**Background**

We sell farm machinery through dealers to growers and spraying contractors. They need a folding agricultural quadcopter drone that spreads fertiliser and seed where tractors cannot go. It must also spray when a separately supplied 20-litre tank takes the place of the granule hopper. The tank brings its own pump and two 10 mm hoses with a 5 mm bore, one for each side of the aircraft.

**Goals**

- Carry and spread 25 kg of granules (0.8 kg per litre) over a strip at least 5 m wide, flying 3 m up.
- Fly for 6 minutes with full load on one battery, drawing no more than 7 kW in hover.
- Give peak thrust of at least 1.4 times the loaded weight, for gusts.
- Weigh no more than 32 kg with battery and without payload, so that two people can lift it.
- Keep the spraying outlets and hoses on the aircraft when hopper and tank are exchanged.
- Tell the pilot how much load is left.
- Sense ground and obstacles ahead and behind, in dust and at night.

**Constraints**

- 20,000 aircraft a year.
- Ready to fly, it stands within a 3.0 m square. Folded, with its blades on, it lies on a trailer bed 2.4 m by 1.0 m, under a cover 0.9 m high.
- One person folds and unfolds it without tools. It must refuse to start with an arm unlocked.
- Our chargers serve lithium packs of 14 cells, 52.2 V nominal. The pack is changed by hand between flights.
- It works in fertiliser dust, sun and rain, and is hosed down every day.
- The maker is a contract manufacturer of cast and moulded goods. It has no carbon laminating shop, and its moulds have no unscrewing cores.

The designer's answer:

**What the rotors must lift**

The limit of 32 kg plus 25 kg of granules is 57 kg, or 140 N a rotor in hover. I set the peak at 242 N a rotor. Four give 968 N, and every part from blade to frame has to bear that load.

Rotor size is squeezed from both sides. I choose 1270 mm: each blade pivots 38 mm from the centre and reaches 597 mm further. With 1000 mm rotors, hover power rises by about 27%, and a 6.9-minute battery lasts only about 5.5 minutes. Rotors of 1470 mm would just fit the 3.0 m square. But each arm grows by about 105 mm and each blade by 100 mm, so the folded length reaches about 2.46 m and misses the trailer.

The motors drive directly. A pair of blades needs 8.7 N m for 150 N at 1600 rpm, and 15 N m for 260 N at 2100 rpm. A bought outrunner with a 100 x 28 mm stator gives 9 N m continuously and 18 N m at peak, so a belt or gearbox would only add a wearing part to wash. Two sealed 6002 bearings carry the shaft.

**Blades that fold and do not flutter**

At 2100 rpm a blade of about 0.21 kg, with its mass centred 0.3 m out, pulls 3 kN. It turns on a bronze bush round a steel sleeve, 15 mm across: 3000 / (15 x 10) = 20 MPa. The M8 screw clamps the sleeve and not the blade, so folding friction comes from a wave washer and stays the same however tight the screw is.

With no laminating shop, the blades are moulded in glass-filled nylon. Damp nylon is soft, so they need to be up to 9 mm thick. A single shot that thick would leave voids. I mould a spar first and its skin over it, which keeps each layer to about 6 mm.

**Arms that pass each other**

The arms can't fold downward: each is 640 mm long and hinges only 500 to 550 mm above the ground. They fold flat along the body instead, the front pair rearward through 128 degrees and the rear pair forward through 134. On upright pivots the tubes would meet. I skew the axes so that a folded front motor lies about 190 mm lower than a folded rear one.

The tube is bought carbon, 45 mm across with a 1.5 mm wall. Where it leaves its root it sees 242 N x 0.58 m = 140 N m, or 65 MPa. An aluminium tube of that size weighs 311 g against 180 g, half a kilogram more for the four.

At the hinge the moment is 155 N m. Over 61 mm between the fork's eyes that is 2.5 kN on the 8 mm pin. Fork and root are die-cast, with milled faces and reamed holes.

The rear rotors lean forward, so their thrust tries to fold the arm with 19 N m, and motor torque can add 18. An over-centre lever pulls 1000 N through a link 68 mm from the pivot, which gives 68 N m against 37. A plain latch would let the joint rattle. A nylon catch snaps over the lever, and a magnet in the lever tells a Hall switch that it is shut. An open lock therefore forbids the start.

**A frame round a hopper**

The load should hang near the middle of the rotors, so the hopper stands between two side beams. The electronics sit ahead of it and the battery behind. Front and rear frames are die-cast boxes in A380, and the beams are extruded 6061, 32 x 50 mm. A welded frame would need jigs and straightening at 20,000 a year. Castings bring the fork faces, cable ways and board posts with them.

Their undersides stay open for the die, so 2 mm floor plates close the corners. Bent 25 mm tube makes the two landing hoops.

The hopper is blown polyethylene. Its trunk holds about 26 litres and its wide top about 17, against 31 for 25 kg. It rests on three load cells.

**Throwing 5 m wide from 70 mm above the ground**

Dropping granules through a slot would cover only the width of the slot, so a spinning disc throws them. At 232 mm and 1300 rpm its rim runs at 16 m/s. A bell-shaped guard turns the granules 25 to 30 degrees down, so that most pass under the arched skids. From 3 m they fly for about 0.34 s, or 4.7 m to each side before drag.

A turning gate meters them through three windows. Its servo gives 2 x 112/34 = 6.6 N m at the gate, against a peak need that I estimate at 6. That is too little over a guess, so the torque must be measured under a full hopper before this servo is settled.

For liquid, a spinning atomizer hangs under each motor, where the downwash carries the drops into the crop. A boom would be one more thing to fold. The hoses stay in the arms and end at self-closing couplers on the beams.

**Current, signals and water**

The pack is 52.2 V and 15.5 Ah, which is 809 Wh and 6.6 kg. It drops between two guides onto four contact posts. Two AWG8 trunks run through the beams to the distribution board, and AWG10 pairs go on through each hinge to a speed controller under the arm's end. Each controller is potted in a finned die-cast case. The other boards are to be varnished, and foam seals the nose's front joint, the battery connector and the spreader's box. Radars look forward and rearward, and stereo cameras look forward and down.

**Building and servicing**

Frames and beams are bolted first, then the landing gear. The arms are built aside and hung on their pins. Motors, boards, harnesses, speed controllers, atomizers and covers follow, then hopper and spreader, then the blades, and the battery drops in last. To change over to liquid, the spreader comes off first by its cable plug and four thumb screws, because its 366 mm guard can't pass the 306 mm between the beams. Two clips then free the hopper.

**Check against the brief**

- Payload of 25 kg: volume met, with about 43 litres for 31.
- Strip of 5 m: to be tested; 9.4 m before drag.
- Mass of 32 kg: missed. I estimate 36.5 kg and 1.6 kg of wiring, about 38 kg. Question to the buyer: may it be lifted with the pack out, at about 31.4 + 2 = 33.4 kg? The 2 kg are my estimate for the changes below, half of it in larger motors.
- Thrust of 1.4 times the weight: met by calculation even so, 968 / (63 x 9.81) = 1.57, or 1.52 at 65 kg with the changes.
- Hover at 7 kW: missed. I expect four times 32 A at 52.2 V, or 6.7 kW, and the spreader's 5.4 A adds 0.3 kW, which leaves no margin for radars and radio. The extra mass brings each motor to about 9 N m, its full continuous rating. The rotors must grow to about 1370 mm, with arms and folding recalculated and motors rated for about 11 N m, as torque grows to 9 x 1370/1270 x 65/63 = 10 N m. That gives 6.7 x 1270/1370 x (65/63)^1.5 = 6.5 kW, or 6.8 with the spreader, so hover power must still be measured.
- Six minutes: to be tested. 809 Wh at 7 kW lasts 6.9 minutes to empty, a thin reserve; larger rotors make it 7.1.
- Square of 3.0 m: met, 2.68 x 2.59 m; larger rotors need about 2.85 m.
- Trailer: met, about 2.05 x 0.85 m with the blades in line with the arms, and 0.79 m high over the lid's thumb block; larger rotors make it about 2.26 m long.
- Folding by one person without tools: met, but only in the right order. Each side is folded in turn, front arm first. With both front or both rear arms folded and the battery out, the aircraft tips. Longer skids would meet the folded front atomizers, so a weatherproof label on each tube, beside its lock, must show the order: 1 front right, 2 rear right, 3 front left, 4 rear left. Unfolding runs backward.
- Start refused with an open lock: met, by the Hall switch at each lever.
- Outlets and hoses that stay: met.
- Spraying from the 20-litre tank: each beam has a coupler for one of its hoses. Question to the buyer: do the tank's feet, plugs and pump suit the three load cells, the couplers and the 5.4 A supply?
- Load left: met, by the load cells.
- Sensing ground and obstacles ahead and behind: fitted, range to be tested. In dust and at night the stereo cameras see little, so the radars must be tried there too, the rear one also toward the ground.
- Battery: met, 14 cells, changed by hand.
- Dust, sun, rain and hosing: to be tested. The hopper, its lid and its drain cap need grades stabilised against sunlight, which aren't specified yet.
- Tooling limits: met; the carbon tubes are bought, and the one large thread in a moulding is cut.
- Volume of 20,000 a year: not shown. Moulds and cycle times have to be worked out, first for the 160,000 blades.

The weakest spot is the frame. I estimate up to 144 MPa in the rear casting at peak thrust, against 160 at yield, so the first frames need a load test with full yaw. The casting must be thickened to reach 160 / 1.5 = 107 MPa, which adds mass. The aircraft must never fly without its floor plates, so each needs a warning that says so, engraved by laser on both faces, as the same plate turned over serves the other side. Blade roots need a fatigue test. A folded arm bends its hose to a radius of 15 to 19 mm, where 30 is usual. It can split there and leak pesticide, so the manual has all four hoses checked at the hinges before each day's spraying. They still need a loop of at least 30 mm radius there. Whether the closing joint clears that loop has to be tried. A few per cent of the granules still hit the landing gear. That stays open: the skids' arches or the guard's bell must be reshaped until they pass. The first controller boards need their gate voltages measured.

**Larger rotors and a thicker rear frame**

The model that follows has neither of these yet, nor the larger motors, the hose loops, the reshaped arches or bell, the sunlight-stabilised grades, the boards' varnish, the labels and the engraved warnings. All of them hold up its release, rotors first, because longer arms load the frame more.

design.py (build123d, millimetres) builds the pieces and their assembly, and ends with product, the parts list, where each made piece names the folder of its shop programs. Its other words: bodies: what moves as one, the first standing still; joins: how the copies of a body hold; joints: a tree, each at 0 in the pose drawn; stops: copies that meet at the end of a range; couples: gears, screws, belts and cables; followers: pushed along until they touch; order: each copy with the way it comes from, and how far; show: about six seconds of the product at work; limbs: a latch, tab or flap that bends as part of its piece; carries: the load of its use; yearly: how many are made in a year; spec: the ratings, loads, sizes and flows of such a product; drives: what moves each axis; tools: tool points with their payload; balances: it walks, flies, swims or balances; harnesses: wires and cables with their ends, holds and runs, cut to length. Part 1 of 5:

FILE: design.py
"""Folding agricultural quadcopter with granule spreader. The nose points to -y, the craft's left side to +x."""

import math
from collections import defaultdict, namedtuple
from functools import cache

from build123d import *


# ---- Rotors and arms
ROTOR_X, ROTOR_Y, ROTOR_Z = 702.5, 657.5, 642  # middle of each bell's rim
ARM_LENGTH = 640  # stop face of the hinge to the motor's axis
TUBE_D, TUBE_WALL, TUBE_START, TUBE_END = 45, 1.5, 8, 570
PEAK_THRUST = 242  # newtons of one rotor
BOND = 0.1  # glue line, on the diameter
COVE, WELL_COVE = 1.2, 0.5  # radii of the mouldings' inside corners, and of those round a screw's head
Corner = namedtuple("Corner", "end sweep rise lean skew clip_y fold")
FRONT = Corner(end=-1, sweep=41, rise=5, lean=4, skew=-10, clip_y=-118, fold=128)  # folds until its atomizer nears the landing hoop
REAR = Corner(end=1, sweep=43, rise=1, lean=4, skew=3, clip_y=25, fold=134)
Arm = namedtuple("Arm", "name side corner spin blade_angle")  # spin 1: counter-clockwise from above
ARMS = [Arm("front right", -1, FRONT, 1, 65), Arm("front left", 1, FRONT, -1, 163), Arm("rear left", 1, REAR, 1, 72), Arm("rear right", -1, REAR, -1, 73)]

# ---- Hinge and lock: x along the arm from the stop face, y toward the pivot, z along the pivot
PIVOT_Y, PIVOT_D, EYE_R = 33, 8, 11
FORK_LENGTH, FORK_HALF, FORK_OUTER, FORK_INNER, FORK_BASE, CHEEK = 50, 34.6, -27, 27, 8, 7.6
FORK_BOLTS = [(y, z) for y in (-14, 20) for z in (-20, 20)]
CHEEK_IN, CHEEK_OUT, LUG_OUT, SPACER_T, FACED = 28.2, 33.3, 26.65, 1.5, 12
WAY_D, GROMMET_D = 28, 25  # cable way through fork and frame
ROOT_LENGTH, ROOT_D, ROOT_MOUTH, ROOT_BOLT_X = 60, 53, 43, 44
CATCH_X, CATCH_Y, ANVIL_X, CAM_R, CAM_THROW, PAST_CENTRE = 26, -47.4, 33, 9, 2, 11
LINK_PIN, LOCK_PIN_D = (-20, -34), 5
CAM_CENTRE = (-CAM_THROW * math.cos(math.radians(PAST_CENTRE)), -CAM_THROW * math.sin(math.radians(PAST_CENTRE)))
LEVER_PIN = (ANVIL_X + CAM_R - CAM_CENTRE[0], -37)
ANVIL_Y, ANVIL_HEAD = LEVER_PIN[1] + CAM_CENTRE[1], 3.5  # the cam bears on a bolt's head, set to 1000 N in the link and locked by a nut
LINK_SPAN = math.dist(LINK_PIN, LEVER_PIN)
LINK_W, LINK_WALL, LINK_BACK, LINK_LEG, LINK_TAIL, LINK_NOSE = 28, 2.5, 15, 6, 6, 7
LEVER_W, LEVER_LENGTH, LEVER_HALF, LEVER_OPEN, LINK_OPEN = 22, 100, 3, 60, 19
SHOE_T, SHOE_GAP = 1, 70  # steel band round the cam, and the angle that it leaves open
SAFETY_W, SAFETY_T, SAFETY_HOOK, SAFETY_OPEN, SENSOR_D = 11, 2.5, 1.5, 8, 6  # the lever's safety catch carries the Hall switch that sees the shut lever
SAFETY_X, SAFETY_R = ROOT_LENGTH + SAFETY_W / 2, (TUBE_D + BOND) / 2 + SAFETY_T

# ---- Motor head: x outward along the tube, z up the motor's axis from the tube's axis
MOUNT_START, MOUNT_HALF, MOUNT_RIM, MOUNT_TOP, MOUNT_R, MOUNT_WALL, MOUNT_DECK = -190, 25.8, -32, 27, 57.5, 2.2, 3.5
MOUNT_BOLTS_X = (-155, -95)
BEAK_X, BEAK_STEP = 54, 32  # the outer end of mount and guard is an arc about this x, so much smaller than their barrel
GUARD_R, GUARD_TOP, GUARD_FLOOR, GUARD_WALL, GUARD_SCREW_Z = 62, 35, -53, 2.2, 12
GUARD_RIB, GUARD_RIB_ANGLE, GUARD_HOLE = 1.6, 35, 4.3  # four ribs seat on the mount's rim, so that the guard can't swing on its two screws
SPIGOT_D, SPIGOT_END, STALK_SCREW_Z = 31, -78, -68
HUB_D, HUB_FLANGE, HUB_TOP, HUB_BOLT_R = 104, 6, 76, 44
PHASE_SLOT = (-40, -13)  # where the phase leads rise to the stator
BEARING_BORE, BEARING_D, BEARING_W, BEARING_SPLIT, BEARING_GAP = 15, 32, 9, 20.4, 28  # 6002-2RS
STATOR_D, STATOR_H, STATOR_BORE, STATOR_Z, STATOR_SLOTS = 100, 28, 60, 43, 36
RING_D, RING_BORE, RING_Z, RING_TOP, POLES = 112, 107, 39, 78, 42
BELL_D, BELL_PARTING, BELL_RIM_Z, BELL_TOP, BELL_PAD = 127, 85.5, 84, 88, 90
SHAFT_END, SHAFT_HEAD_D, SHAFT_HEAD = 27.5, 21, 3
BLADE_PIVOT, BLADE_ROOT_T, BLADE_ROOT_W, WASHER_T, CLAMP_T, CLAMP_POST_Y, BLADE_FOLD = 38, 10, 34, 1, 4, 24, 99
# Each blade turns on a sleeve that its screw clamps with 15 kN between the bell's counterbore and the clamp; a wave washer under it, free of the lift, sets the friction
BLADE_SLEEVE_D, BLADE_SLEEVE_LENGTH, BLADE_BUSH_D, WAVE_H, WAVE_T = 15, 15, 17, 0.9, 0.25
CLAMP_Z = BELL_PAD + BLADE_ROOT_T + 2 * WASHER_T + WAVE_H
BLADE_SLEEVE_Z = CLAMP_Z - BLADE_SLEEVE_LENGTH
# span from the pivot, chord, thickness, pitch angle, rise
BLADE_ROWS = [(20, 32, 9, 0, 0), (50, 38, 9, 7, 0.5), (90, 52, 8.5, 16, 2.5), (140, 68, 8.5, 19, 5), (200, 77, 8, 17, 8), (280, 74, 7.5, 14.5, 12),
              (360, 68, 6.5, 12, 15.5), (440, 61, 5.5, 10.5, 19), (520, 52, 4, 9, 22), (597, 39, 2.5, 8, 25)]
# Two blades lift 150 N at 1600 rpm and 8.7 N m, and 260 N at 2100 rpm and 15 N m, where each pulls 3 kN.
# The sections are thick, and thickest at a quarter of the chord, so that damp nylon is free of flutter to 2800 rpm
BLADE_EDGE, BLADE_HEEL, BLADE_ROOT_END = 1, 16.4, 32
BLADE_SKIN, SPAR_END, SPAR_PIP_D = 2.3, 440, 4  # the thick part is moulded in two shots, a spar and its skin, so that it has no voids
SPAR_STUB = 0.6  # pocket in the skin for what is left of the spar's gate
SPAR_THICK = (4.4, 4.4, 4, 3.9, 3.4, 2.9, 2.1, 1.5, 1.1, 1)
SPAR_ROWS = [(span, chord, thick, pitch, rise) for (span, chord, _, pitch, rise), thick in zip(BLADE_ROWS, SPAR_THICK)]
ESC_START, ESC_END, ESC_HALF, ESC_TOP, ESC_FLOOR, ESC_WALL, ESC_BOARD_Z = MOUNT_START, -18, 23.15, -24, -44, 2.2, -40
ESC_WING = [(-46, ESC_HALF), (-33, 42), (21, 42), (21, 16), (ESC_END, 16)]  # inside the mount the case forks round the hose and holds the capacitors
CANS, CAN_D = [(x, y) for x in (-26, -9, 8) for y in (-29, 29)], 16
BRIDGES, HIGH_Y, LOW_Y, FET_H, ESC_BUCK = {"U": -139, "V": -118, "W": -97}, 11, -3.2, 2.3, (-84, -9)
ESC_SOCKETS = {"J3": (-55, 12, 11.2, 8.6), "J4": (-31, 0, 13, 10), "J5": (-47, 0, 8.6, 9.2)}  # middle and size of the sealed sockets
SUMP_X, SUMP_DROP, POTTING_Z, BULLET_H = -76, 3, -33, 12  # the floor steps down under the parts with leads
ESC_SIDE_SCREWS_X, ESC_SIDE_SCREW_Z = (-174, -70), -27.5
ESC_BOARD_SCREWS = [(-158, 0), (-62, 0)]
LAMP_X = -177
NECK_D, STALK_HALF, STALK_WALL = 36, 20, 2.4
COLLAR_TOP = GUARD_FLOOR - 0.7  # leaves room under the guard for the stub of the gate
STALK_SIDE = [(-16, -96), (16, -96), (31, -150), (32, -198), (17, -238), (-31, -246), (-36, -160)]
STALK_BOSSES = [(-19, -160), (10, -208)]
STALK_RING = (20, -155)  # a raised ring on each side, over the valve
ATOMIZER_AT, ATOMIZER_TILT, ATOMIZER_DISC_D, ATOMIZER_D, ATOMIZER_NUB = (4, -317), 12, 78, 45, -4.6
VALVE_AT, VALVE_TILT, VALVE_D, VALVE_LENGTH = (16, -142), 22, 18, 53

# ---- Frame
FRAME_HALF, FRAME_WALL, PAD_WALL, DRAFT = 38, 2.6, 6.5, 1
PAD_INNER, PAD_OUTER = 47, -52  # ends of the face that carries a fork
FRONT_BACK, FRONT_LOBE, FRONT_TIP = -189, -165, -335
REAR_LOBE, REAR_BAY, REAR_TIP, BAY_HALF = 146, 240, 325, 134
BEAM_X, BEAM_W, BEAM_H, BEAM_WALL, BEAM_FLOOR = 169, 32, 50, 4, 3
TONGUE, TONGUE_T = 93, 9.5  # the frames reach so far into the side beams
TONGUE_EDGE = [(-2.5, 21.4), (18, 21.4), (54, 9), (TONGUE, 9)]  # along the beam, half height
SHUT_OFF = 3  # lean of the edges at which the halves of a die shut on each other
BEAM_MOUTH = [(2.3, -FRAME_HALF - 1), (2, -24), (-0.3, 20), (-12, 20), (-15.1, -FRAME_HALF - 1)]  # from the beam's middle
BEAM_SCREWS = [(11, -11), (11, 11), (84, 0)]
PLATE_T = 2  # floor plates close the frames' corners against the twist of the arms
PLATE_SCREWS = {FRONT: [(127, -195), (147.5, -174), (180, -171), (135, -243)], REAR: [(117, 233.5), (140, 178), (148.5, 151.5), (179, 153), (152, 233)]}
WELL_BACK, WELL_SPREAD, SOCKET_OUT, WELL_FLOOR, POCKET_R = 15, 36.5, 8, 6.5, 6.2
TRAY_SCREWS = [(s * x, y) for s in (-1, 1) for x, y in ((126, -325), (62, -199))]
TAIL_SCREWS = [(s * 133, 315) for s in (-1, 1)]
HOOD_SCREWS = [(s * x, y) for s in (-1, 1) for x, y in ((104, -300), (132, -222))]
BOARD_T, BOARD_POST, DAMPER_H = 1.6, 7, 9
GASKET_T, GASKET_GAP = 1.5, 1  # foam strip, free and squeezed
DISTRIBUTION_SCREWS = [(s * x, y) for s in (-1, 1) for x, y in ((103, -322), (39, -204))]
AVIONICS_SCREWS = [(s * 74, y) for s in (-1, 1) for y in (-320, -246)]
POWER_SCREWS = [(s * 68, y) for s in (-1, 1) for y in (256, 310)]
RISER_AT, RISER_D = (-35, -228), 22  # collar for the cable to the avionics board
CLIP_REACH, CLIP_RISE, CLIP_W, CLIP_JAW = 98.7, 31, 20, 4.4
CLIP_SCREWS = [(-14, 0), (14, -15), (14, 15)]  # under the strut and on both sides of it
HOSE_TEE_Y = 10
HOSE_D, BARB_D, BARB_BORE, UNION_LENGTH = 10, 6, 4, 8  # the hose's 5 mm bore goes over a barb, under a union nut

# ---- Landing gear
LEG_D, LEG_WALL, LEG_BEND, SLEEVE_D, SLEEVE_BORE, SLEEVE_LENGTH = 25, 1.5, 50, 31, 24.4, 48  # the rubber sleeves are stretched on
SOCKET_LENGTH, SOCKET_FLANGE, SOCKET_D, SOCKET_BOLT_Z, LEG_STUB = 40, 5, 33, -20, 62
SKID_Z, ARCH_Z = SLEEVE_D / 2, 65
SKID = [(217, -272, 175), (235, -235, SKID_Z), (235, -125, SKID_Z), (228, -65, ARCH_Z), (228, 105, ARCH_Z), (235, 165, SKID_Z), (235, 282, SKID_Z), (219, 340, 145)]
SLEEVES_Y = (-168, 216)
CROSSBAR_Z, CROSSBAR_D, CROSSBAR_WALL = 212, 16, 1.5
TEE_SCREWS, TEE_GAP, TEE_WEB = [(23, -17), (24, 17), (-21, 0)], 0.3, 3
TRACKER_Z, TRACKER_STRAPS = 322, (-62, 62)
COMPASS_Z = 328  # on the left rear leg, 200 mm from the nearest heavy current

# ---- Nose. A facet is its outward direction and a point on it; those that face sideways stand on both sides.
SHELL, COVER_SEAM, HOOD_TOP, HOOD_STEP = 2.4, -345, 620, -274
NOSE = [((1, -0.04, 0.04), (155, -345, 460)), ((0, 1, 0.04), (0, -204, 536)), ((0, 0, 1), (0, 0, HOOD_TOP)), ((0.45, -0.1, 1), (150, -345, 574)),
        ((0, -0.8, 1), (0, -402, 565)), ((0, -1, -0.24), (0, -378, 460)), ((0.33, -0.92, -0.24), (78, -378, 460)), ((0, 0, -1), (0, 0, 430))]
SHOULDER = [((1, 0, 0.05), (173, 0, 460)), ((0.6, -0.8, 0.05), (173, -322, 460)), ((0.6, 0.8, 0.05), (173, -296, 460)), ((0.7, 0, 1), (170, 0, 515)), ((0, 0, -1), (0, 0, 430)),
            ((0, -1, 0), (0, -343, 0)), ((0, 1, 0), (0, -270, 0)), ((0, 0, 1), (0, 0, 545))]
LAMP_POD = [((0.33, -0.92, -0.24), (112, -393, 558)), ((0, -0.06, 1), (112, -396, 577)), ((0, -0.3, -1), (112, -390, 541)), ((-1, -0.3, 0), (77, -405, 558)),
            ((1, -0.06, 0), (147, -380, 558)), ((0, 1, 0), (0, -335, 0))]
LAMP_PITCH = 34
NOSE_PANEL = [((0, 1, 0.12), (0, -378.5, 464)), ((0.6, 0.8, 0.1), (60, -378.5, 464)), ((0, -1, 0), (0, -440, 0)), ((0, 0, 1), (0, 0, 620)), ((0, 0, -1), (0, 0, 440))]  # sunk between the lamps
PAN_Z, BELLY_Z, CHIN_Z, CHIN_BACK = 451, 434, 420, -266
BELLY = [((0, -1, -0.95), (0, -378, 460)), ((1, 0, -0.1), (79, 0, 460)), ((0, 1, -0.3), (0, CHIN_BACK - 3, 451)), ((0, 0, -1), (0, 0, BELLY_Z)), ((0, 0, 1), (0, 0, 480))]
CHIN = [((0.33, -0.92, -0.45), (78, -378, 460)), ((1, -0.04, -0.3), (155, -345, 460)), ((-1, 0, -0.3), (56, 0, 460)), ((0, 1, -0.2), (0, CHIN_BACK, 451)),
        ((0, -1, -0.6), (0, -379, 460)), ((0, 0, -1), (0, 0, CHIN_Z)), ((0, 0, 1), (0, 0, 480))]
VENT_H, VENT_DROPS, VENT_ENDS = 7.5, (14.5, 26.5), (17, 57)  # down and along the chin's front
RADAR_Y, RADAR_SCREW, RADAR_FLOOR = -275, 18, 3
Radar = namedtuple("Radar", "d base dome")
FRONT_RADAR, REAR_RADAR = Radar(106, 31, 115), Radar(90, 32, 140)
REAR_RADAR_X, REAR_RADAR_DROP, HANGER_T = 106, 87, 4
RTK_AT, RTK_Z = (98, -238), 618
ANTENNA_AT = (112, -289)
CAMERA_Y, CAMERA_Z, STEREO_Y, DOWN_STEREO_Y = -318, 384, -343, -243
RADIO_Y = -296

# ---- Battery
BATTERY_HALF, BATTERY_FRONT, BATTERY_BACK, BATTERY_Z, BATTERY_TOP, BATTERY_RIB_TOP = 124, 106, 234, 440, 688, 622
GUIDE_Y, GUIDE_T = 176, 4
POSTS_Y, POST_D, POST_TOP, BLOCK_H = 272, 10, 612, 8
POSTS = [(x, POSTS_Y + y) for x in (-12, 12) for y in (-10, 10)]
GUIDE_PIN_X, BLOCK_SCREW_X = 33, 48
POST_PLAY, BAND_D, BAND_T, BAND_LENGTH, BAND_Z = 1, 12, 0.2, 12, 597  # each post stands free in its socket, and a sprung louvre band in a groove makes the contact
DATA_D, DATA_PIN, DATA_WAY_D = 10, 1.5, 8  # spring-pin connector between the posts, and the board's hole for its lead

# ---- Hopper and spreader
HOPPER_WALL, HOPPER_ROUND, HOPPER_HALF, HOPPER_FRONT, HOPPER_FLOOR, HOPPER_TOP, TAPER = 2.5, 14, 140, -174, 162, 772, 0.035
HOPPER_TRUNK = [*(((1, t, z), (HOPPER_HALF, 0, 225)) for t in (-TAPER, TAPER) for z in (0, -0.45)), *(((0, t, -1), (0, 0, HOPPER_FLOOR)) for t in (-TAPER, TAPER)),
                ((0, -1, 0), (0, HOPPER_FRONT, 0)), ((1, -1, 0), (135, -138, 0)), ((0, 1, 0), (0, 96, 0)), ((1, 0.9, 0), (138, 46, 0)), ((0, -1, -0.2), (0, HOPPER_FRONT, 360)),
                ((0, -0.8, -0.6), (0, -78, HOPPER_FLOOR)), ((0, 1, -0.25), (0, 96, 215)), ((0, 0, 1), (0, 0, 690))]
BIN_PLAN = [(119, -178), (194, -80), (197, 0), (195.5, 42), (151, 100)]
BIN_SHOULDER = 640
HOPPER_FLUTE = [((0, 1, 0.12), (0, -146, 300)), ((0.55, 0.8, -0.03), (14, -146, 300)), ((0, 0.6, -1), (0, -146, 292)), ((0, 0.5, 1), (0, -174, 470)), ((0, -1, 0), (0, -230, 0))]
HOPPER_PANEL = [((-1, 0.01, 0), (137, -12, 0)), ((-1, 1, 0), (137, -12, 0)), ((-1, 0.01, -1), (137, -12, 345)), ((-1, 0.01, 1), (137, -12, 530)), ((1, 0, 0), (170, 0, 0)), ((0, -1, 0), (0, -160, 0))]
THROAT_D, THROAT_Z = 136, 140
DRAIN_AT, DRAIN_WAY, DRAIN_D, DRAIN_LENGTH, CAP_D = (0, -114, 210), (0, -0.8, -0.6), 80, 14, 98
LID_GAP, LID_WALL, LID_RIM, LID_STUD_Z, LID_BLOCK = 1.2, 2.4, 759, 748, 18
FOOT_Y, FOOT_STUD, FOOT_LENGTH, FOOT_T, FOOT_BOLT, FOOT_BOLT_Z, CELL_GAP, CELL_DROP = 21, 17, 40, 3, 13, 12, 14, 26
BACKING_W, BACKING_T, CELL_PIN_D, R_CLIP_D, R_CLIP_Z = 20, 2, 6, 1.6, 4
SPREADER_FLOOR, SPREADER_WALL, SPREADER_TOP, SPREADER_SCREW_Z = 88, 3, 160, 148
SKIRT_D, SKIRT_RIM, SKIRT_TOP, SKIRT_SCREW_R, SKIRT_SCREW_ANGLES = 366, 53, 84, 94, (0, 180, 236, 304)
SKIRT_POST_D = 8
DISC_D, DISC_Z, DISC_VANES, VANE_TOP = 232, 59, 9, 71  # the guard's bell turns the granules 25 to 30 degrees down, under the skids' arches
WINDOW_R, WINDOW_ANGLE, WINDOWS, GATE_OPEN = (31, 63), 50, 3, 54
GEAR_MODULE, GATE_TEETH, PINION_TEETH, GATE_T, GATE_PLAY = 1.5, 112, 34, 3.5, 0.25
SERVO_Y = GEAR_MODULE * (GATE_TEETH + PINION_TEETH) / 2
SERVO_EARS, SERVO_EAR_Z = [(x, SERVO_Y + y) for x in (-34.85, 14.65) for y in (-5, 5)], 99  # standard 40 x 20 servo
BOX_HALF, BOX_FRONT, BOX_BACK, BOX_TOP, BOX_CABLE_Z = 48, 80, 176, 148, 129
BOX_SCREWS_Y, BOX_SKIRT = (104, 156), 9
SPREADER_BOARD_SCREWS, SPREADER_BOARD_Z = [(-36, 143), (36, 143)], 99
GEARMOTOR_SCREW_R, STIRRER_Z, STIRRER_RATIO, REDUCER_Z, LEAD_TUBE_END = 17, 198, 20, 160, 67

PITCH = {3: 0.5, 4: 0.7, 5: 0.8, 6: 1, 8: 1.25}
CLEAR = {3: 3.4, 4: 4.5, 5: 5.5, 6: 6.6, 8: 8.4}
X, Y, Z = Vector(1, 0, 0), Vector(0, 1, 0), Vector(0, 0, 1)
CUT, KEEP = Mode.SUBTRACT, Mode.INTERSECT
SIDES = (-1, 1)


# ======== Places

def slope(degrees):
    return math.tan(math.radians(degrees))


def polar(r, degrees):
    return r * math.cos(math.radians(degrees)), r * math.sin(math.radians(degrees))


def at(x, y, z, out=Z):
    """A place whose z axis points along out."""
    return Plane((x, y, z), z_dir=out).location


def point(place, x=0, y=0, z=0):
    return (place * Pos(x, y, z)).position


def way(place, along=Z):
    return point(place, *along) - place.position


def inward(arm):
    """1 where the arm folds toward its own +y."""
    return -arm.side * arm.corner.end


def head_place(arm):
    c = arm.corner
    heading = c.end * c.sweep if arm.side > 0 else 180 - c.end * c.sweep
    return Pos(arm.side * ROTOR_X, c.end * ROTOR_Y, ROTOR_Z) * Rot(Z=heading) * Rot(Y=-c.rise) * Rot(X=-inward(arm) * c.lean) * Pos(Z=-BELL_RIM_Z)


def arm_place(arm):
    return head_place(arm) * Rot(X=inward(arm) * arm.corner.lean) * Pos(X=-ARM_LENGTH)


def hinge_place(arm):
    return arm_place(arm) * Rot(X=90 - inward(arm) * (90 - arm.corner.skew))


def frame_z(corner):
    """Height of the middle of the front or rear frame."""
    return point(arm_place(left(corner)), -FORK_LENGTH).Z


def left(corner):
    return next(a for a in ARMS if a.side > 0 and a.corner is corner)


def pad_place(arm):
    """On the frame's lower rim, plumb under the middle of the fork's base; x points outward."""
    p, x = point(arm_place(arm), -FORK_LENGTH), way(arm_place(arm), X)
    return Plane(p - Z * FRAME_HALF, (x.X, x.Y, 0), Z).location


FRONT_RIM, FRONT_ROOF = frame_z(FRONT) - FRAME_HALF, frame_z(FRONT) + FRAME_HALF
REAR_RIM, REAR_ROOF = frame_z(REAR) - FRAME_HALF, frame_z(REAR) + FRAME_HALF
BEAM_SLOPE = math.degrees(math.atan2(frame_z(REAR) - frame_z(FRONT), REAR_LOBE - FRONT_LOBE))
BEAM_LENGTH = math.hypot(frame_z(REAR) - frame_z(FRONT), REAR_LOBE - FRONT_LOBE)
DISTRIBUTION_Z, AVIONICS_Z, POWER_Z = FRONT_ROOF - FRAME_WALL - BOARD_POST, FRONT_ROOF + BOARD_POST, REAR_ROOF - FRAME_WALL - BOARD_POST
TAIL_Z = REAR_RIM - 26
CELL_WAY_X, CELL_WAY_Z = 108, FRONT_ROOF - 20  # holes for the load cells' leads
ATOMIZER = Pos(ATOMIZER_AT[0], 0, ATOMIZER_AT[1]) * Rot(Y=-ATOMIZER_TILT)
ATOMIZER_PEG, PEG_D = at(0, 0, 40, -X), 5  # on the motor, between the stalk's halves, against turning
VALVE = Pos(VALVE_AT[0], 0, VALVE_AT[1]) * Rot(Y=-VALVE_TILT)
DRAIN = Plane(DRAIN_AT, X, DRAIN_WAY).location


def beam_place(side):
    return Pos(side * BEAM_X, FRONT_LOBE, frame_z(FRONT)) * Rot(X=BEAM_SLOPE)


def beam_screws(side, corner):
    return [beam_place(side) * at(side * BEAM_W / 2, y if corner is FRONT else BEAM_LENGTH - y, z, X * side) for y, z in BEAM_SCREWS]


def clip_place(arm):
    """On the side beam, with the jaws round the folded tube."""
    folded = hinge_place(arm) * Pos(Y=PIVOT_Y) * Rot(Z=arm.corner.fold) * Pos(Y=-PIVOT_Y)
    along = way(folded, X)
    seat = folded.position + along * ((arm.corner.clip_y - folded.position.Y) / along.Y)
    return Plane((arm.side * (BEAM_X + BEAM_W / 2), seat.Y, seat.Z), X * arm.side, Vector(0, along.Y, along.Z) * arm.side).location * Pos(Y=-CLIP_RISE)


def hose_tee_place(side):
    return beam_place(side) * Pos(0, HOSE_TEE_Y - FRONT_LOBE, -BEAM_H / 2) * Rot(Z=90 - 90 * side)


def foot_places():
    """The hopper's three feet: x out of the wall, z = 0 on the load cell."""
    sides = [Plane((s * (HOPPER_HALF - TAPER * FOOT_Y), FOOT_Y, 561), (s, TAPER, 0), Z).location for s in SIDES]
    return [*sides, Pos(0, HOPPER_FRONT, FRONT_ROOF + 9) * Rot(Z=-90)]


def cell_places():
    """Origin at the foot of each load cell's stud; x toward what carries it."""
    studs = [point(f, FOOT_STUD) for f in foot_places()]
    sides = [Pos(s * (BEAM_X - BEAM_W / 2 + FOOT_STUD - CELL_GAP), p.Y, p.Z) * Rot(Z=90 - 90 * s) for s, p in zip(SIDES, studs)]
    return [*sides, Pos(studs[2]) * Rot(Z=-90)]


def cell_screws(place):
    return [place * at(CELL_GAP - FOOT_STUD - 12, y, -CELL_DROP, -X) for y in (-26, 26)]


def cell_way(side):
    return at(side * CELL_WAY_X, FRONT_BACK - 5.1, CELL_WAY_Z, Y)


def guide_place(side):
    """On the wall of the battery bay, at the frame's lower rim: z into the bay, y up."""
    return Plane((side * BAY_HALF, GUIDE_Y, REAR_RIM), Y * -side, (-side, 0, slope(DRAFT))).location


def hoop_points(side):
    ends = [point(pad_place(left(c)), SOCKET_OUT) for c in (FRONT, REAR)]
    path = [ends[0] - Z * SOCKET_FLANGE, ends[0] - Z * LEG_STUB, *map(Vector, SKID), ends[1] - Z * LEG_STUB, ends[1] - Z * SOCKET_FLANGE]
    return [Vector(side * p.X, p.Y, p.Z) for p in path]


def leg_place(side, z):
    """On the rear leg at that height: z up the leg, x toward +x."""
    low, high = hoop_points(side)[-3:-1]
    up = (high - low).normalized()
    return Plane(low + up * ((z - low.Z) / up.Z), X - up * up.X, up).location


def tee_place(side):
    leg = leg_place(side, CROSSBAR_Z)
    return Plane(leg.position, X * -side, (X * -side).cross(way(leg))).location


CROSSBAR_Y, CROSSBAR_HALF = leg_place(1, CROSSBAR_Z).position.Y, round(leg_place(1, CROSSBAR_Z).position.X - 14)
TEE_LEAN = math.degrees(math.asin(-way(leg_place(1, CROSSBAR_Z)).X))
REAR_RADAR_PLACE = Plane((REAR_RADAR_X, CROSSBAR_Y, CROSSBAR_Z - REAR_RADAR_DROP), Z, -X).location
HANGERS = [REAR_RADAR_PLACE * Rot(X=180), REAR_RADAR_PLACE * Pos(Z=REAR_RADAR.base + REAR_RADAR.dome)]
HANGER_BOLT = at(REAR_RADAR_DROP, 12, 9.5, Y)


def lamp_place(side):
    (nx, ny, nz), (x, y, z) = LAMP_POD[0]
    return Plane((side * x, y, z), (-ny, side * nx, 0), (side * nx, ny, nz)).location


# ======== Sketches and features

def outline(points, r=0):
    with BuildSketch() as sketch:
        turning = sum(a[0] * b[1] - a[1] * b[0] for a, b in zip(points, [*points[1:], points[0]]))
        Polygon(*(points if turning > 0 else points[::-1]), align=None)
        if r:
            fillet(sketch.vertices(), r)
    return sketch.sketch


def both_sides(half):
    return [*half, *((-x, y) for x, y in reversed(half))]


def rect(x0, x1, y0, y1, r=0):
    return outline([(x0, y0), (x1, y0), (x1, y1), (x0, y1)], r)


def disc(d, x=0, y=0):
    with BuildSketch() as sketch:
        with Locations((x, y)):
            Circle(d / 2)
    return sketch.sketch


def pear(a, ra, b, rb):
    """Two circles and the tangents between them."""
    heading = math.degrees(math.atan2(b[1] - a[1], b[0] - a[0]))
    spread = math.degrees(math.acos((ra - rb) / math.dist(a, b)))
    first = [Vector(a) + Vector(polar(ra, heading + t)) for t in (spread, 180, -spread)]
    second = [Vector(b) + Vector(polar(rb, heading + t)) for t in (-spread, 0, spread)]
    with BuildSketch() as sketch:
        with BuildLine():
            ThreePointArc(*first)
            Line(first[2], second[0])
            ThreePointArc(*second)
            Line(second[2], first[0])
        make_face()
    return sketch.sketch


def merged(*faces, less=()):
    with BuildSketch() as sketch:
        for face in faces:
            add(face)
        for face in less:
            add(face, mode=CUT)
    return sketch.sketch


def inset(points, by):
    """The corners of a counter-clockwise polygon with its sides moved inward."""
    corners = []
    for a, b, c in zip([points[-1], *points], points, [*points[1:], points[0]]):
        m, n = (Z.cross((Vector(q) - Vector(p)).normalized()) for p, q in ((a, b), (b, c)))
        corners.append(tuple(Vector(b) + (m + n) * (by / (1 + m.dot(n))))[:2])
    return corners


def sector(r0, r1, start, end):
    with BuildSketch() as sketch:
        with BuildLine():
            ThreePointArc(*(polar(r1, t) for t in (start, (start + end) / 2, end)))
            Line(polar(r1, end), polar(r0, end))
            ThreePointArc(*(polar(r0, t) for t in (end, (start + end) / 2, start)))
            Line(polar(r0, start), polar(r1, start))
        make_face()
    return sketch.sketch


def pad(face, z0, z1, draft=0, mode=Mode.ADD, on=Plane.XY):
    """Extrudes a sketch from z0 to z1; with draft it narrows toward z1."""
    with BuildPart() as feature:
        extrude(face, abs(z1 - z0), Z, taper=draft)
        if z1 < z0:
            mirror(about=Plane.XY, mode=Mode.REPLACE)
    add(on.offset(z0).location * feature.part, mode=mode)


def turned(profile, place=Location(), mode=Mode.ADD):
    """Revolves (radius, z) points, or a sketch of them, about the z axis of a place."""
    with BuildPart() as feature:
        revolve(Plane.XZ * (outline(profile) if isinstance(profile, list) else profile), Axis.Z)
    add(place * feature.part, mode=mode)


def boss(d, z0, z1, spots=((0, 0),), draft=0, mode=Mode.ADD, place=Location()):
    """Round posts, or holes, d across at z0; with draft they narrow toward z1."""
    with BuildPart() as feature:
        turned([(0, z0), (d / 2, z0), (d / 2 - abs(z1 - z0) * slope(draft), z1), (0, z1)])
    add([place * Pos(x, y) * feature.part for x, y in spots], mode=mode)


def well(d, mouth, floor, spots, draft, place=Location()):
    """Sinks screws' heads."""
    with BuildPart() as pin:
        boss(d, mouth, floor, draft=draft)
        fillet(pin.edges().filter_by_position(Axis.Z, floor - 0.1, floor + 0.1), WELL_COVE)
    add([place * Pos(x, y) * pin.part for x, y in spots], mode=CUT)


def ring_of(face, count, z0, z1, draft=0, mode=Mode.ADD, start=0):
    with BuildPart() as feature:
        pad(face, z0, z1, draft)
    add([Rot(Z=start + k * 360 / count) * feature.part for k in range(count)], mode=mode)


def facetted(facets, radius, wall=0, mirrored=True):
    """The convex body behind the facets, with round edges; with a wall, the room inside it."""
    with BuildPart() as body:
        Box(3000, 3000, 3000)
        for (nx, ny, nz), (x, y, z) in facets:
            for s in SIDES if nx and mirrored else (1,):
                split(bisect_by=Plane((s * x, y, z), z_dir=(s * nx, ny, nz)).offset(-radius), keep=Keep.BOTTOM)
        offset(amount=radius - wall, kind=Kind.ARC)
    return body.part


def creases(body):
    """The edges at which two faces meet at an angle."""
    normals = defaultdict(list)
    for face in body.faces():
        for edge in face.edges():
            normals[edge].append(face.normal_at(edge @ 0.5))
    return [edge for edge, (a, *others) in normals.items() if others and a.dot(others[0]) < 0.999]


def inside_corners(body):
    """The edges at which two faces meet in a hollow of 30 degrees or more."""
    sides = defaultdict(list)
    for face in body.faces():
        for edge in face.edges():
            sides[edge].append(face.normal_at(edge @ 0.5))
    return ShapeList(edge for edge, (a, *others) in sides.items() if others and a.cross(others[0]).dot(edge % 0.5) < -0.5)


def pair(body):
    return [body, body.mirror(Plane.YZ)]


Bore = namedtuple("Bore", "place d depth kind", defaults=["drill"])  # runs down the place's z axis; kind: drill, ream or tap


def tapped(place, d, depth):
    return Bore(place, d, depth, "tap")


def drill(bores):
    tools = []
    for b in bores:
        core, end = ((b.d - PITCH[b.d]) / 2, b.depth + 2 * PITCH[b.d]) if b.kind == "tap" else (b.d / 2, b.depth)
        thread_end = [(b.d / 2, -b.depth), (core, -b.depth)] if b.kind == "tap" else []
        with BuildPart() as tool:
            turned([(0, 1), (b.d / 2, 1), *thread_end, (core, -end), (0, -end - 0.6 * core)], b.place)
        tools.append(tool.part)
    add(tools, mode=CUT)


def drilled(blank, bores):
    with BuildPart() as piece:
        add(blank)
        drill(bores)
    return piece.part


# ======== Frame

def frame_plan(corner):
    """Outline of the lower rim, counter-clockwise."""
    arm = left(corner)
    inner, outer = (tuple(point(pad_place(arm), FRAME_HALF * slope(corner.rise) + 0.3, inward(arm) * s))[:2] for s in (PAD_INNER, PAD_OUTER))
    if corner is FRONT:
        return both_sides([(134, FRONT_TIP), outer, inner, (198, FRONT_LOBE), (148, FRONT_LOBE), (128, FRONT_BACK)])
    return both_sides([(104, REAR_BAY), (BAY_HALF, 205), (BAY_HALF, REAR_LOBE), (214, REAR_LOBE), inner, outer, (166, 262), (140, REAR_TIP)])


def frame_body(corner, wall=0):
    rim = frame_z(corner) - FRAME_HALF
    with BuildPart() as body:
        pad(outline(inset(frame_plan(corner), wall), 5), rim, rim + 2 * FRAME_HALF - wall, DRAFT)
        for arm in (a for a in ARMS if a.corner is corner):
            face = outline(both_sides([(56 + 1.2 * wall, -60), (59 + 1.2 * wall, 60)]))
            pad(face, -FORK_LENGTH - (PAD_WALL if wall else 0), -FORK_LENGTH + 25, mode=CUT, on=Plane(arm_place(arm) * Plane.YZ.location))
    return body.part


def socket_bolts(arm, x=-WELL_BACK):
    return [tuple(point(pad_place(arm), x, s * WELL_SPREAD))[:2] for s in SIDES]


def bolt_pockets(arm, r):
    """The recesses on both sides of a fork, in which the leg socket's bolts stand."""
    return [pear(a, r, b, r) for a, b in zip(socket_bolts(arm), socket_bolts(arm, 8))]


def well_webs(corner):
    """What ties the screw wells of the left side to the walls, backs the tongue, takes the floor plate's screws and thickens the wall beside the corner."""
    arm, lobe = left(corner), FRONT_LOBE if corner is FRONT else REAR_LOBE
    inner, tip = (tuple(point(pad_place(arm), x, inward(arm) * y))[:2] for x, y in ((-WELL_BACK, WELL_SPREAD), (-15, 75)))
    webs = [*bolt_pockets(arm, POCKET_R + FRAME_WALL), pear(inner, 9, tip, 34), rect(TONGUE_X - 5, inner[0], lobe - 8.5, lobe + 8.5)]
    spots = PLATE_SCREWS[corner]
    walls = [(127, -186), (142, -168), (178, -164), (146, -237)] if corner is FRONT else [(110, 227), (132, 178), (148.5, 144), (178, 145), (162, 233)]
    webs += [pear(a, 5.8, b, 3.6) for a, b in zip(spots, walls)]
    if corner is FRONT:
        webs += [rect(TRAY_SCREWS[3][0], spots[0][0], FRONT_BACK - 5.4, FRONT_BACK + 4)]
        return [*webs, pear(TRAY_SCREWS[2], 9, (142, -345), 24), pear(TRAY_SCREWS[3], 9, (TRAY_SCREWS[3][0], FRONT_BACK + 6), 9)]
    webs += [rect(BAY_HALF - 4, BAY_HALF + 5.4, lobe, 200), outline([(50, REAR_BAY + 1), (112, 225), (119, 231), (106.5, REAR_BAY + 5.4), (70, REAR_BAY + 5.4)])]
    return [*webs, pear(TAIL_SCREWS[1], 9, (147, 335), 23)]


def tongue_side(corner):
    """Side view (y, z) of the tongue that reaches into a side beam."""
    y, z, into = FRONT_LOBE if corner is FRONT else REAR_LOBE, frame_z(corner), -corner.end
    return [(y + into * s, z + into * s * slope(BEAM_SLOPE) + h) for s, h in [*((s, -h) for s, h in TONGUE_EDGE), *((min(s, TONGUE - 1), h) for s, h in TONGUE_EDGE[::-1])]]


def under_tongue(corner):
    """Side view of the room under a tongue, where the wall leans the other way."""
    root, *middle, tip = tongue_side(corner)[:len(TONGUE_EDGE)]
    start, end = ((y - corner.end * by, z - corner.end * by * slope(BEAM_SLOPE)) for (y, z), by in ((root, 1.9), (tip, 5)))
    low = frame_z(corner) - FRAME_HALF - 1
    return [(start[0] + corner.end * 0.7, low), start, *middle, end, (end[0], low)]


def beam_mouth(side, corner):
    """The notch (x, z) through which cables and their plugs pass into a side beam."""
    z = frame_z(corner)
    return [(side * (BEAM_X + x), z + h) for x, h in BEAM_MOUTH[::side]]


def tongue_bed(side, corner):
    """End view (x, z) of the room under a tongue."""
    low, high = frame_z(corner) - FRAME_HALF - 1, frame_z(corner) + 8
    flare = (high - low) * slope(SHUT_OFF)
    return [(side * (TONGUE_X + x), z) for x, z in ((2 + flare, low), (2, high), (-10, high), (-10 - flare, low))[::side]]


TONGUE_X = BEAM_X + BEAM_W / 2 - BEAM_WALL
CELL_PAD_Y = HOPPER_FRONT - CELL_GAP
FRAME_CUTTER = 16
TONGUE_PLAN = [(-TONGUE_T, -9), (0, -9), (0, 8), (1.2, 11), (1.2, TONGUE + 14), (-TONGUE_T, TONGUE + 14)]  # with stock to mill, but none where the cutter runs out


@cache
def frame_casting(corner):
    """An open-bottomed box with a slanted face for each fork."""
    rim, roof = frame_z(corner) - FRAME_HALF, frame_z(corner) + FRAME_HALF
    under, wells = roof - FRAME_WALL, TRAY_SCREWS if corner is FRONT else TAIL_SCREWS
    lobe = FRONT_LOBE if corner is FRONT else REAR_LOBE
    with BuildPart() as tongue:
        pad(outline(tongue_side(corner)), TONGUE_X - 11, TONGUE_X + 3, on=Plane.YZ)
        pad(outline([(TONGUE_X + x, lobe - corner.end * y) for x, y in TONGUE_PLAN]), frame_z(corner) - 28, frame_z(corner) + 28, DRAFT, KEEP)
    with BuildPart() as bed:
        pad(outline(under_tongue(corner)), TONGUE_X - 20, TONGUE_X + 20, on=Plane.YZ)
        pad(outline(tongue_bed(1, corner)), -200, 200, mode=KEEP, on=Plane.XZ)
    with BuildPart() as room:
        add(frame_body(corner, FRAME_WALL))
        for web in well_webs(corner):
            with BuildPart(mode=Mode.PRIVATE) as post:
                pad(web, under + 1, rim - 1, DRAFT)
            add(pair(post.part), mode=CUT)
    with BuildPart() as casting:
        add(frame_body(corner))
        add(room.part, mode=CUT)
        add(pair(tongue.part))
        for s in SIDES:
            pad(outline(beam_mouth(s, corner)), -lobe - 6, -lobe + 6, mode=CUT, on=Plane.XZ)
        add(pair(bed.part), mode=CUT)
        boss(13, roof, rim + WELL_FLOOR, wells, 1.2, CUT)
        for pocket in (p for a in ARMS if a.corner is corner for p in bolt_pockets(a, POCKET_R)):
            pad(pocket, roof, rim + WELL_FLOOR, DRAFT, CUT)
        boss(7.5, under + 1, under - BOARD_POST, DISTRIBUTION_SCREWS if corner is FRONT else POWER_SCREWS, 3)
        if corner is FRONT:
            boss(7.5, roof - 1, AVIONICS_Z, AVIONICS_SCREWS, 3)
            boss(RISER_D + 7, roof - 1, AVIONICS_Z, [RISER_AT], 3)
            boss(RISER_D - 0.6, under, AVIONICS_Z, [RISER_AT], 3, CUT)
            boss(9, under + 1, under - 4, HOOD_SCREWS, 3)
            boss(6, roof, roof - 24, both_sides(PLATE_SCREWS[FRONT][-1:]), 1.5, CUT)
            for screw in cell_screws(cell_places()[2]):
                pad(rect(screw.position.X - 7, screw.position.X + 7, FRONT_BACK - 2.5, FRONT_BACK + 2.6), rim, roof - 6, DRAFT)
        else:
            boss(9, under + 1, under - 4, [(s * BLOCK_SCREW_X, POSTS_Y) for s in SIDES], 3)
            for s in SIDES:  # ties the tongue to the fork's face
                pad(pear((s * 180, 153), 2.3, (s * 205, 175.8), 2.3), under + 1, under - 56, DRAFT)
                pad(rect(s * 182, s * 187.6, 151, 157.4), under + 1, under - 55, DRAFT)
            for d, start, end in ((7.8, roof, roof - 54), (3.8, rim, rim + 11)):
                boss(d, start, end, both_sides(PLATE_SCREWS[REAR][3:4]), DRAFT, CUT)
            pad(rect(-24, 24, POSTS_Y - 21, POSTS_Y + 21, 6), roof, under - 1, 3, CUT)
    return casting.part


def frame_cuts(corner):
    """Milled flats, as the cutter's path (from, to, z of its tip)."""
    y, x = FRONT_LOBE if corner is FRONT else REAR_LOBE, TONGUE_X + FRAME_CUTTER / 2
    cuts = [((s * x, y - corner.end * (TONGUE + 12)), (s * x, y - corner.end * FRAME_CUTTER / 2), frame_z(corner) - 28) for s in SIDES]
    return cuts + [((-45, CELL_PAD_Y + FRAME_CUTTER / 2), (45, CELL_PAD_Y + FRAME_CUTTER / 2), FRONT_ROOF - 34)] * (corner is FRONT)


def frame_bores(corner):
    rim, roof = frame_z(corner) - FRAME_HALF, frame_z(corner) + FRAME_HALF
    bores = [tapped(at(x, y, rim, -Z), 4, WELL_FLOOR + 2) for x, y in (TRAY_SCREWS if corner is FRONT else TAIL_SCREWS)]
    bores += [Bore(at(x, y, rim, -Z), CLEAR[5], WELL_FLOOR + 1) for a in ARMS if a.corner is corner for x, y in socket_bolts(a)]
    bores += [tapped(at(x, y, roof - FRAME_WALL - BOARD_POST, -Z), 3, 6) for x, y in (DISTRIBUTION_SCREWS if corner is FRONT else POWER_SCREWS)]
    bores += [tapped(at(s * x, y, rim, -Z), 5, 10) for s in SIDES for x, y in PLATE_SCREWS[corner]]
    for arm in (a for a in ARMS if a.corner is corner):
        bores += [tapped(hinge_place(arm) * at(-FORK_LENGTH, y, z, X), 6, PAD_WALL + 3) for y, z in FORK_BOLTS]
        bores += [Bore(hinge_place(arm) * at(-FORK_LENGTH, 0, 0, X), GROMMET_D, PAD_WALL + 1)]
        bores += [tapped(p * Pos(Z=-BEAM_WALL), 6, TONGUE_T + 2) for p in beam_screws(arm.side, corner)]
    if corner is FRONT:
        bores += [tapped(at(x, y, AVIONICS_Z), 3, 6) for x, y in AVIONICS_SCREWS] + [tapped(at(x, y, roof), 4, 9) for x, y in HOOD_SCREWS]
        bores += [tapped(p * Pos(Z=-12), 4, 6) for p in cell_screws(cell_places()[2])] + [Bore(at(*RISER_AT, AVIONICS_Z), RISER_D, AVIONICS_Z - roof + FRAME_WALL + 1)]
        return bores + [Bore(at(s * CELL_WAY_X, FRONT_BACK, CELL_WAY_Z, Y), 12, 6) for s in (-1, 0, 1)]
    bores += [tapped(at(s * BLOCK_SCREW_X, POSTS_Y, roof), 4, 9) for s in SIDES]
    return bores + [tapped(guide_place(s) * Pos(x, y), 4, 7) for s in SIDES for x, y in GUIDE_SCREWS]


GUIDE_SCREWS = [(-19, 14), (19, 62)]


def machined_frame(corner):
    with BuildPart() as frame:
        add(frame_casting(corner))
        for a, b, z in frame_cuts(corner):
            pad(pear(a, FRAME_CUTTER / 2, b, FRAME_CUTTER / 2), z, z + 80, mode=CUT)
        drill(frame_bores(corner))
    return frame.part


def make_front_frame():
    return machined_frame(FRONT)


def make_rear_frame():
    return machined_frame(REAR)


BEAM_SHORT = 0.3


def clip_screws(arm):
    return [clip_place(arm) * at(0, y, z, X) for y, z in CLIP_SCREWS]


def beam_bores(side):
    bores = [Bore(p, CLEAR[6], BEAM_WALL + 1) for c in (FRONT, REAR) for p in beam_screws(side, c)]
    threads = [p for a in ARMS if a.side == side for p in clip_screws(a)] + [p * Pos(Z=-12) for p in cell_screws(cell_places()[side > 0])]
    bores += [tapped(hose_tee_place(side) * at(-6, s * 12, 0, -Z), 3, BEAM_FLOOR + 2) for s in SIDES]
    return [b._replace(place=beam_place(side).inverse() * b.place) for b in bores + [tapped(p, 4, BEAM_WALL + 2) for p in threads]]


def beam_section():
    x, z = BEAM_W / 2, BEAM_H / 2
    return merged(rect(-x, x, -z, z, 4), less=[rect(BEAM_WALL - x, x - BEAM_WALL, BEAM_FLOOR - z, z - BEAM_FLOOR, 1)])


def side_beam(side):
    with BuildPart() as beam:
        pad(beam_section(), -BEAM_LENGTH - 10, 10, on=Plane.XZ)
        for y, keep in ((BEAM_SHORT, Keep.TOP), (BEAM_LENGTH - BEAM_SHORT, Keep.BOTTOM)):
            split(bisect_by=Plane((0, y, 0), z_dir=(0, 1, -slope(BEAM_SLOPE))), keep=keep)
        drill(beam_bores(side))
    return beam.part


def make_left_beam():
    return side_beam(1)


def make_right_beam():
    return side_beam(-1)


CLIP_BASE = 4
CLIP_BORES = [Bore(at(0, y, z, -X), CLEAR[4], CLIP_BASE + 0.5) for y, z in CLIP_SCREWS]

CLIP_JAWS = {"upper": ([[60, 41, -11], [120, 65, 11]], at(76, 41, 0)), "lower": ([[72, -5, -11], [120, 12.5, 11]], at(82.3, 12.5, 0, -Z))}  # what bends, and its root
JAW_OPEN = 6.5


def clip_moulding():
    """A ribbed bracket whose jaws close 3 mm each behind the folded tube, with some 30 N/mm. The seat is crowned, as the tube lies a few degrees askew."""
    seat, r = Vector(CLIP_REACH, CLIP_RISE), TUBE_D / 2
    strut = [(CLIP_BASE, -6.4), *(tuple(seat + Vector(polar(r + 3.5, a)))[:2] for a in (218, 160)), (CLIP_BASE, 7.9)]
    jaws = merged(sector(r, r + CLIP_JAW, 60, 300), *(sector(r, r + 10, a, a + 7) for a in (60, 293)))
    with BuildSketch() as footed:
        add(outline([(1, -9.5), (CLIP_BASE, -9.5), *strut, (CLIP_BASE, 12), (1, 12)]))
        fillet([v for v in footed.vertices() if abs(v.Y) < 9], 2)
    with BuildPart() as pockets:
        for pocket in ([(4, -3.8), (38, 5.8), (33, 18.3), (4, 5.3)], [(40.3, 6.5), (75.5, 16.5), (72.6, 26), (72.3, 36), (35.3, 19.3)]):
            pad(outline(pocket, 1.6), CLIP_W / 2, 1.25, 1)
        fillet(pockets.edges().group_by(Axis.Z)[0], COVE)
    with BuildPart() as clip:
        for s in SIDES:
            pad(rect(0, CLIP_BASE, -21, 21), 0, s * 21, 0.5)
            pad(outline([(-22, s * CLIP_W / 2), (3, s * CLIP_W / 2), (9, s * 22), (-22, s * 22)]), -1, CLIP_BASE + 1, mode=CUT, on=Plane.YZ)
            pad(merged(footed.sketch, Pos(seat) * jaws), 0, s * CLIP_W / 2, 1)
        add([pockets.part, pockets.part.mirror(Plane.XY)], mode=CUT)
        for s in SIDES:
            pad(Pos(seat) * disc(TUBE_D + CLIP_W * slope(3.5)), s * CLIP_W / 2, 0, 3.5, CUT)
    return clip.part


def make_arm_clip():
    return drilled(clip_moulding(), CLIP_BORES)


GUIDE_HOOK = BATTERY_RIB_TOP - REAR_RIM
GUIDE_TOP, LATCH_ROOT = GUIDE_HOOK + 22, 2 * FRAME_HALF + 1
GUIDE_BACK = [(-100, 0), (GUIDE_TOP + 1, 0), (GUIDE_TOP + 51, -20)]  # side view: the thumb tab leans away from the pack


def battery_guide(latch):
    """Two rails with a flared mouth lead the battery's rib down to a shelf"""
    shelf, hook, top = BATTERY_Z - REAR_RIM - 0.1, GUIDE_HOOK, GUIDE_TOP
    tongue = [(8.5, top), (8.5, 40), (6, 40), (6, top + 14), (8, top + 22), (8, top + 50)] if latch else []
    with BuildPart() as rails:
        for s in SIDES:
            pad(outline([(s * x, y) for x, y in ((10.5, shelf - 2), (13.5, shelf - 2), (13.5, hook + 2), (19.5, top - 1), (16.5, top - 1), (10.5, hook + 2))]), GUIDE_T - 1, 12, 1)
        split(bisect_by=Plane((0, 0, 8.5), z_dir=(0, -slope(DRAFT), 1)), keep=Keep.BOTTOM)
    with BuildPart() as guide:
        pad(outline(both_sides([(16, shelf - 5), (25, -10), (25, 72), (21, 82), (21, top), *tongue]), 1), -21, GUIDE_T, 0.5)
        pad(outline([*GUIDE_BACK, *((y, z + GUIDE_T) for y, z in GUIDE_BACK[::-1])]), -30, 30, mode=KEEP, on=Plane.YZ)
        add(rails.part)
        for s in SIDES if latch else ():
            pad(outline([(hook + 0.5, 3), (hook + 0.6, 11), (hook + 3, 11), (hook + 18, 3)]), s * 1.2, s * 5, on=Plane.YZ)
        pad(rect(-15, 15, shelf - 4.2, shelf), GUIDE_T - 1, 24, 1)
        boss(CLEAR[4], -1, GUIDE_T + 1, GUIDE_SCREWS, mode=CUT)
    return guide.part


def make_battery_guide():
    return battery_guide(latch=False)


def make_latch_guide():
    """Its tongue hooks 3 mm over the rib; one hand presses the tab outward with 13 N while the other lifts the pack"""
    return battery_guide(latch=True)


BLOCK_POSTS = [Pos(x, y - POSTS_Y, POWER_Z - REAR_ROOF) for x, y in POSTS]


def block_moulding():
    pins, screws = [(s * GUIDE_PIN_X, 0) for s in SIDES], [(s * BLOCK_SCREW_X, 0) for s in SIDES]
    with BuildPart() as block:
        pad(rect(-56, 56, -27, 27, 18), 0, 3, 1)
        pad(rect(-40, 40, -25, 25, 12), 3, BLOCK_H, 2)
        pad(rect(-25.5, 25.5, -22, 22, 4), 0, BLOCK_H - 3, 1, CUT)
        pad(rect(-28, 28, -24.5, 24.5, 6.5), 0, GASKET_GAP, 1, CUT)
        for s in SIDES:
            for t in SIDES:
                pad(outline([(s * 29.5, t * 5.5), (s * 37.3, t * 5.5), (s * 36, t * 18), (s * 29.5, t * 21)]), 0, BLOCK_H - 3, 1, CUT)
        for post in BLOCK_POSTS:
            boss(17, BLOCK_H - 2, 0, [(post.position.X, post.position.Y)], 1)
        boss(DATA_D + BOND, 0, BLOCK_H, mode=CUT)
        boss(5.9, 0, BLOCK_H, pins, mode=CUT)
        boss(CLEAR[4], 0, 3, screws, mode=CUT)
    return block.part


def make_connector_block():
    """Moulded round the collars of the contact posts, it leads the plugging force into the frame; it also carries the guide pins"""
    with BuildPart() as block:
        add(block_moulding())
        for place in BLOCK_POSTS:
            turned(POST_PROFILE, place, CUT)
    return block.part


POST_R, POST_LENGTH = POST_D / 2, round(POST_TOP - POWER_Z, 1)
POST_PROFILE = [(0, 0), (POST_R, 0), (POST_R, 12), (6.5, 12), (6.5, 15), (POST_R, 15), (POST_R, POST_LENGTH - 1.5), (POST_R - 1, POST_LENGTH), (0, POST_LENGTH)]
POST_BORES = [tapped(at(0, 0, 0, -Z), 5, 10)]


def make_contact_post():
    with BuildPart() as post:
        turned(POST_PROFILE)
        drill(POST_BORES)
    return post.part


TAIL_WAYS, TAIL_WAY_D = [(-90, 285), (20, 300), (70, 285), (110, 295)], 20  # tracker, spreader, radar and compass cables


def round_socket(corner):
    """The edge of a floor plate where it passes the left leg socket."""
    arm = left(corner)
    return [tuple(point(pad_place(arm), x, inward(arm) * y))[:2] for x, y in ((-25, 40), (-25, -47), (-1, -47))]


PLATE_OUTLINES = {FRONT: [(119, FRONT_BACK), (128, FRONT_BACK), (148, FRONT_LOBE), (188, FRONT_LOBE), *round_socket(FRONT), (152, -263), (127, -263)],
                  REAR: [(104.5, REAR_BAY - 0.5), (BAY_HALF, 205), (BAY_HALF, REAR_LOBE), *round_socket(REAR), (165.5, 260), (146.5, REAR_BAY - 0.5)]}
PLATE_ROUND, PLATE_HOLE = 3, 5.3


def floor_plate(corner):
    """Turned over, it serves the right side."""
    with BuildPart() as plate:
        pad(outline(PLATE_OUTLINES[corner], PLATE_ROUND), 0, PLATE_T)
        boss(PLATE_HOLE, 0, PLATE_T, PLATE_SCREWS[corner], mode=CUT)
    return plate.part


def make_front_floor_plate():
    return floor_plate(FRONT)


def make_rear_floor_plate():
    return floor_plate(REAR)


def make_tail_tray():
    plan = both_sides([(146, REAR_BAY), (166, 262), (140, REAR_TIP)])
    with BuildPart() as room:
        pad(outline(inset(plan, SHELL), 6.6), REAR_RIM, TAIL_Z + SHELL, 5)
        for screw, s in zip(TAIL_SCREWS, SIDES):
            pad(pear(screw, 7.25, (s * 147, REAR_TIP + 10), 7.25), TAIL_Z + 1, REAR_RIM + 1, 1, CUT)
    with BuildPart() as tray:
        pad(outline(plan, 9), REAR_RIM, TAIL_Z, 5)
        fillet(tray.edges().group_by(Axis.Z)[0], 2)
        add(room.part, mode=CUT)
        fillet(inside_corners(tray.part), COVE)
        well(10, TAIL_Z, REAR_RIM - SHELL, TAIL_SCREWS, 1)
        boss(CLEAR[4], TAIL_Z, REAR_RIM, TAIL_SCREWS, mode=CUT)
        boss(TAIL_WAY_D, TAIL_Z, TAIL_Z + SHELL, TAIL_WAYS, mode=CUT)
        boss(3, TAIL_Z, TAIL_Z + SHELL, both_sides([(135, REAR_BAY + 9)]), mode=CUT)  # drains
    return tray.part


# ======== Landing gear

SOCKET_BOLT = at(SOCKET_D / 2 - 0.25, 0, SOCKET_BOLT_Z, X)
SOCKET_EARS = [(-SOCKET_OUT - WELL_BACK, s * WELL_SPREAD) for s in SIDES]
SOCKET_BOSS_D, SOCKET_BOSS, SOCKET_RELIEF = 13, 15, -5.5
SOCKET_BORES = [Bore(SOCKET_BOLT, CLEAR[4], SOCKET_D + 1), *(tapped(at(x, y, 0), 5, SOCKET_BOSS + 2) for x, y in SOCKET_EARS)]


def socket_casting():
    with BuildPart() as socket:
        pad(merged(*(pear((0, 0), SOCKET_D / 2 + 2, ear, 9) for ear in SOCKET_EARS), rect(-31, -10, -WELL_SPREAD, WELL_SPREAD)), 0, -SOCKET_FLANGE, 2)
        boss(SOCKET_D, -1, -SOCKET_LENGTH, draft=DRAFT)
        for x, y in SOCKET_EARS:
            with BuildPart(mode=Mode.PRIVATE) as rib:
                pad(rect(13, 42, -3.2, 3.2), -4, -34, 1.5)
                pad(outline([(13, -35), (43, 4.5 - SOCKET_BOSS), (43, -35)]), -5, 5, mode=CUT, on=Plane.XZ)
            add(Rot(Z=math.degrees(math.atan2(y, x))) * rib.part)
        boss(SOCKET_BOSS_D, -1, -SOCKET_BOSS, SOCKET_EARS, 2)  # the ribs run into the screws' bosses
        for end in (0, -SOCKET_BOSS):
            boss(3.8, end, -SOCKET_BOSS / 2, SOCKET_EARS, 2, CUT)
        pad(rect(SOCKET_RELIEF, 25, -40, 40), 0, -1, 3, CUT)  # clears the hinge fork
        boss(LEG_D - 0.5, -SOCKET_LENGTH, -SOCKET_FLANGE - 0.3, draft=1.2, mode=CUT)
    return socket.part


def make_leg_socket():
    r = (LEG_D + 0.1) / 2
    with BuildPart() as socket:
        add(socket_casting())
        turned([(0, -SOCKET_FLANGE), (r, -SOCKET_FLANGE), (r, 0.6 - SOCKET_LENGTH), (r + 0.6, -SOCKET_LENGTH), (0, -SOCKET_LENGTH)], mode=CUT)
        drill(SOCKET_BORES)
    return socket.part


def hoop_bores(side):
    return [Bore(pad_place(a) * Pos(X=SOCKET_OUT) * at(LEG_D / 2, 0, SOCKET_BOLT_Z, X), CLEAR[4], LEG_D + 1) for a in ARMS if a.side == side]


def hoop(side):
    points = hoop_points(side)
    with BuildPart() as tube:
        with BuildLine() as path:
            FilletPolyline(*points, radius=LEG_BEND)
        with BuildSketch(Plane(points[0], z_dir=-Z)):
            Circle(LEG_D / 2)
            Circle(LEG_D / 2 - LEG_WALL, mode=CUT)
        sweep(path=path.line)
        drill(hoop_bores(side))
    return tube.part


def make_left_hoop():
    return hoop(1)


def make_right_hoop():
    return hoop(-1)


def sleeve(d, bore, length):
    with BuildPart() as ring:
        turned(rect(bore / 2, d / 2, 0, length))
    return ring.part


def make_foot_sleeve():
    return sleeve(SLEEVE_D, SLEEVE_BORE, SLEEVE_LENGTH)


CROSSBAR_PLACE = Plane((-CROSSBAR_HALF, CROSSBAR_Y, CROSSBAR_Z), Z, X).location
CROSSBAR_BORES = [Bore(CROSSBAR_PLACE.inverse() * h * HANGER_BOLT * Pos(Z=-4), CLEAR[4], CROSSBAR_D + 1) for h in HANGERS]


def make_crossbar():
    return drilled(sleeve(CROSSBAR_D, CROSSBAR_D - 2 * CROSSBAR_WALL, 2 * CROSSBAR_HALF), CROSSBAR_BORES)
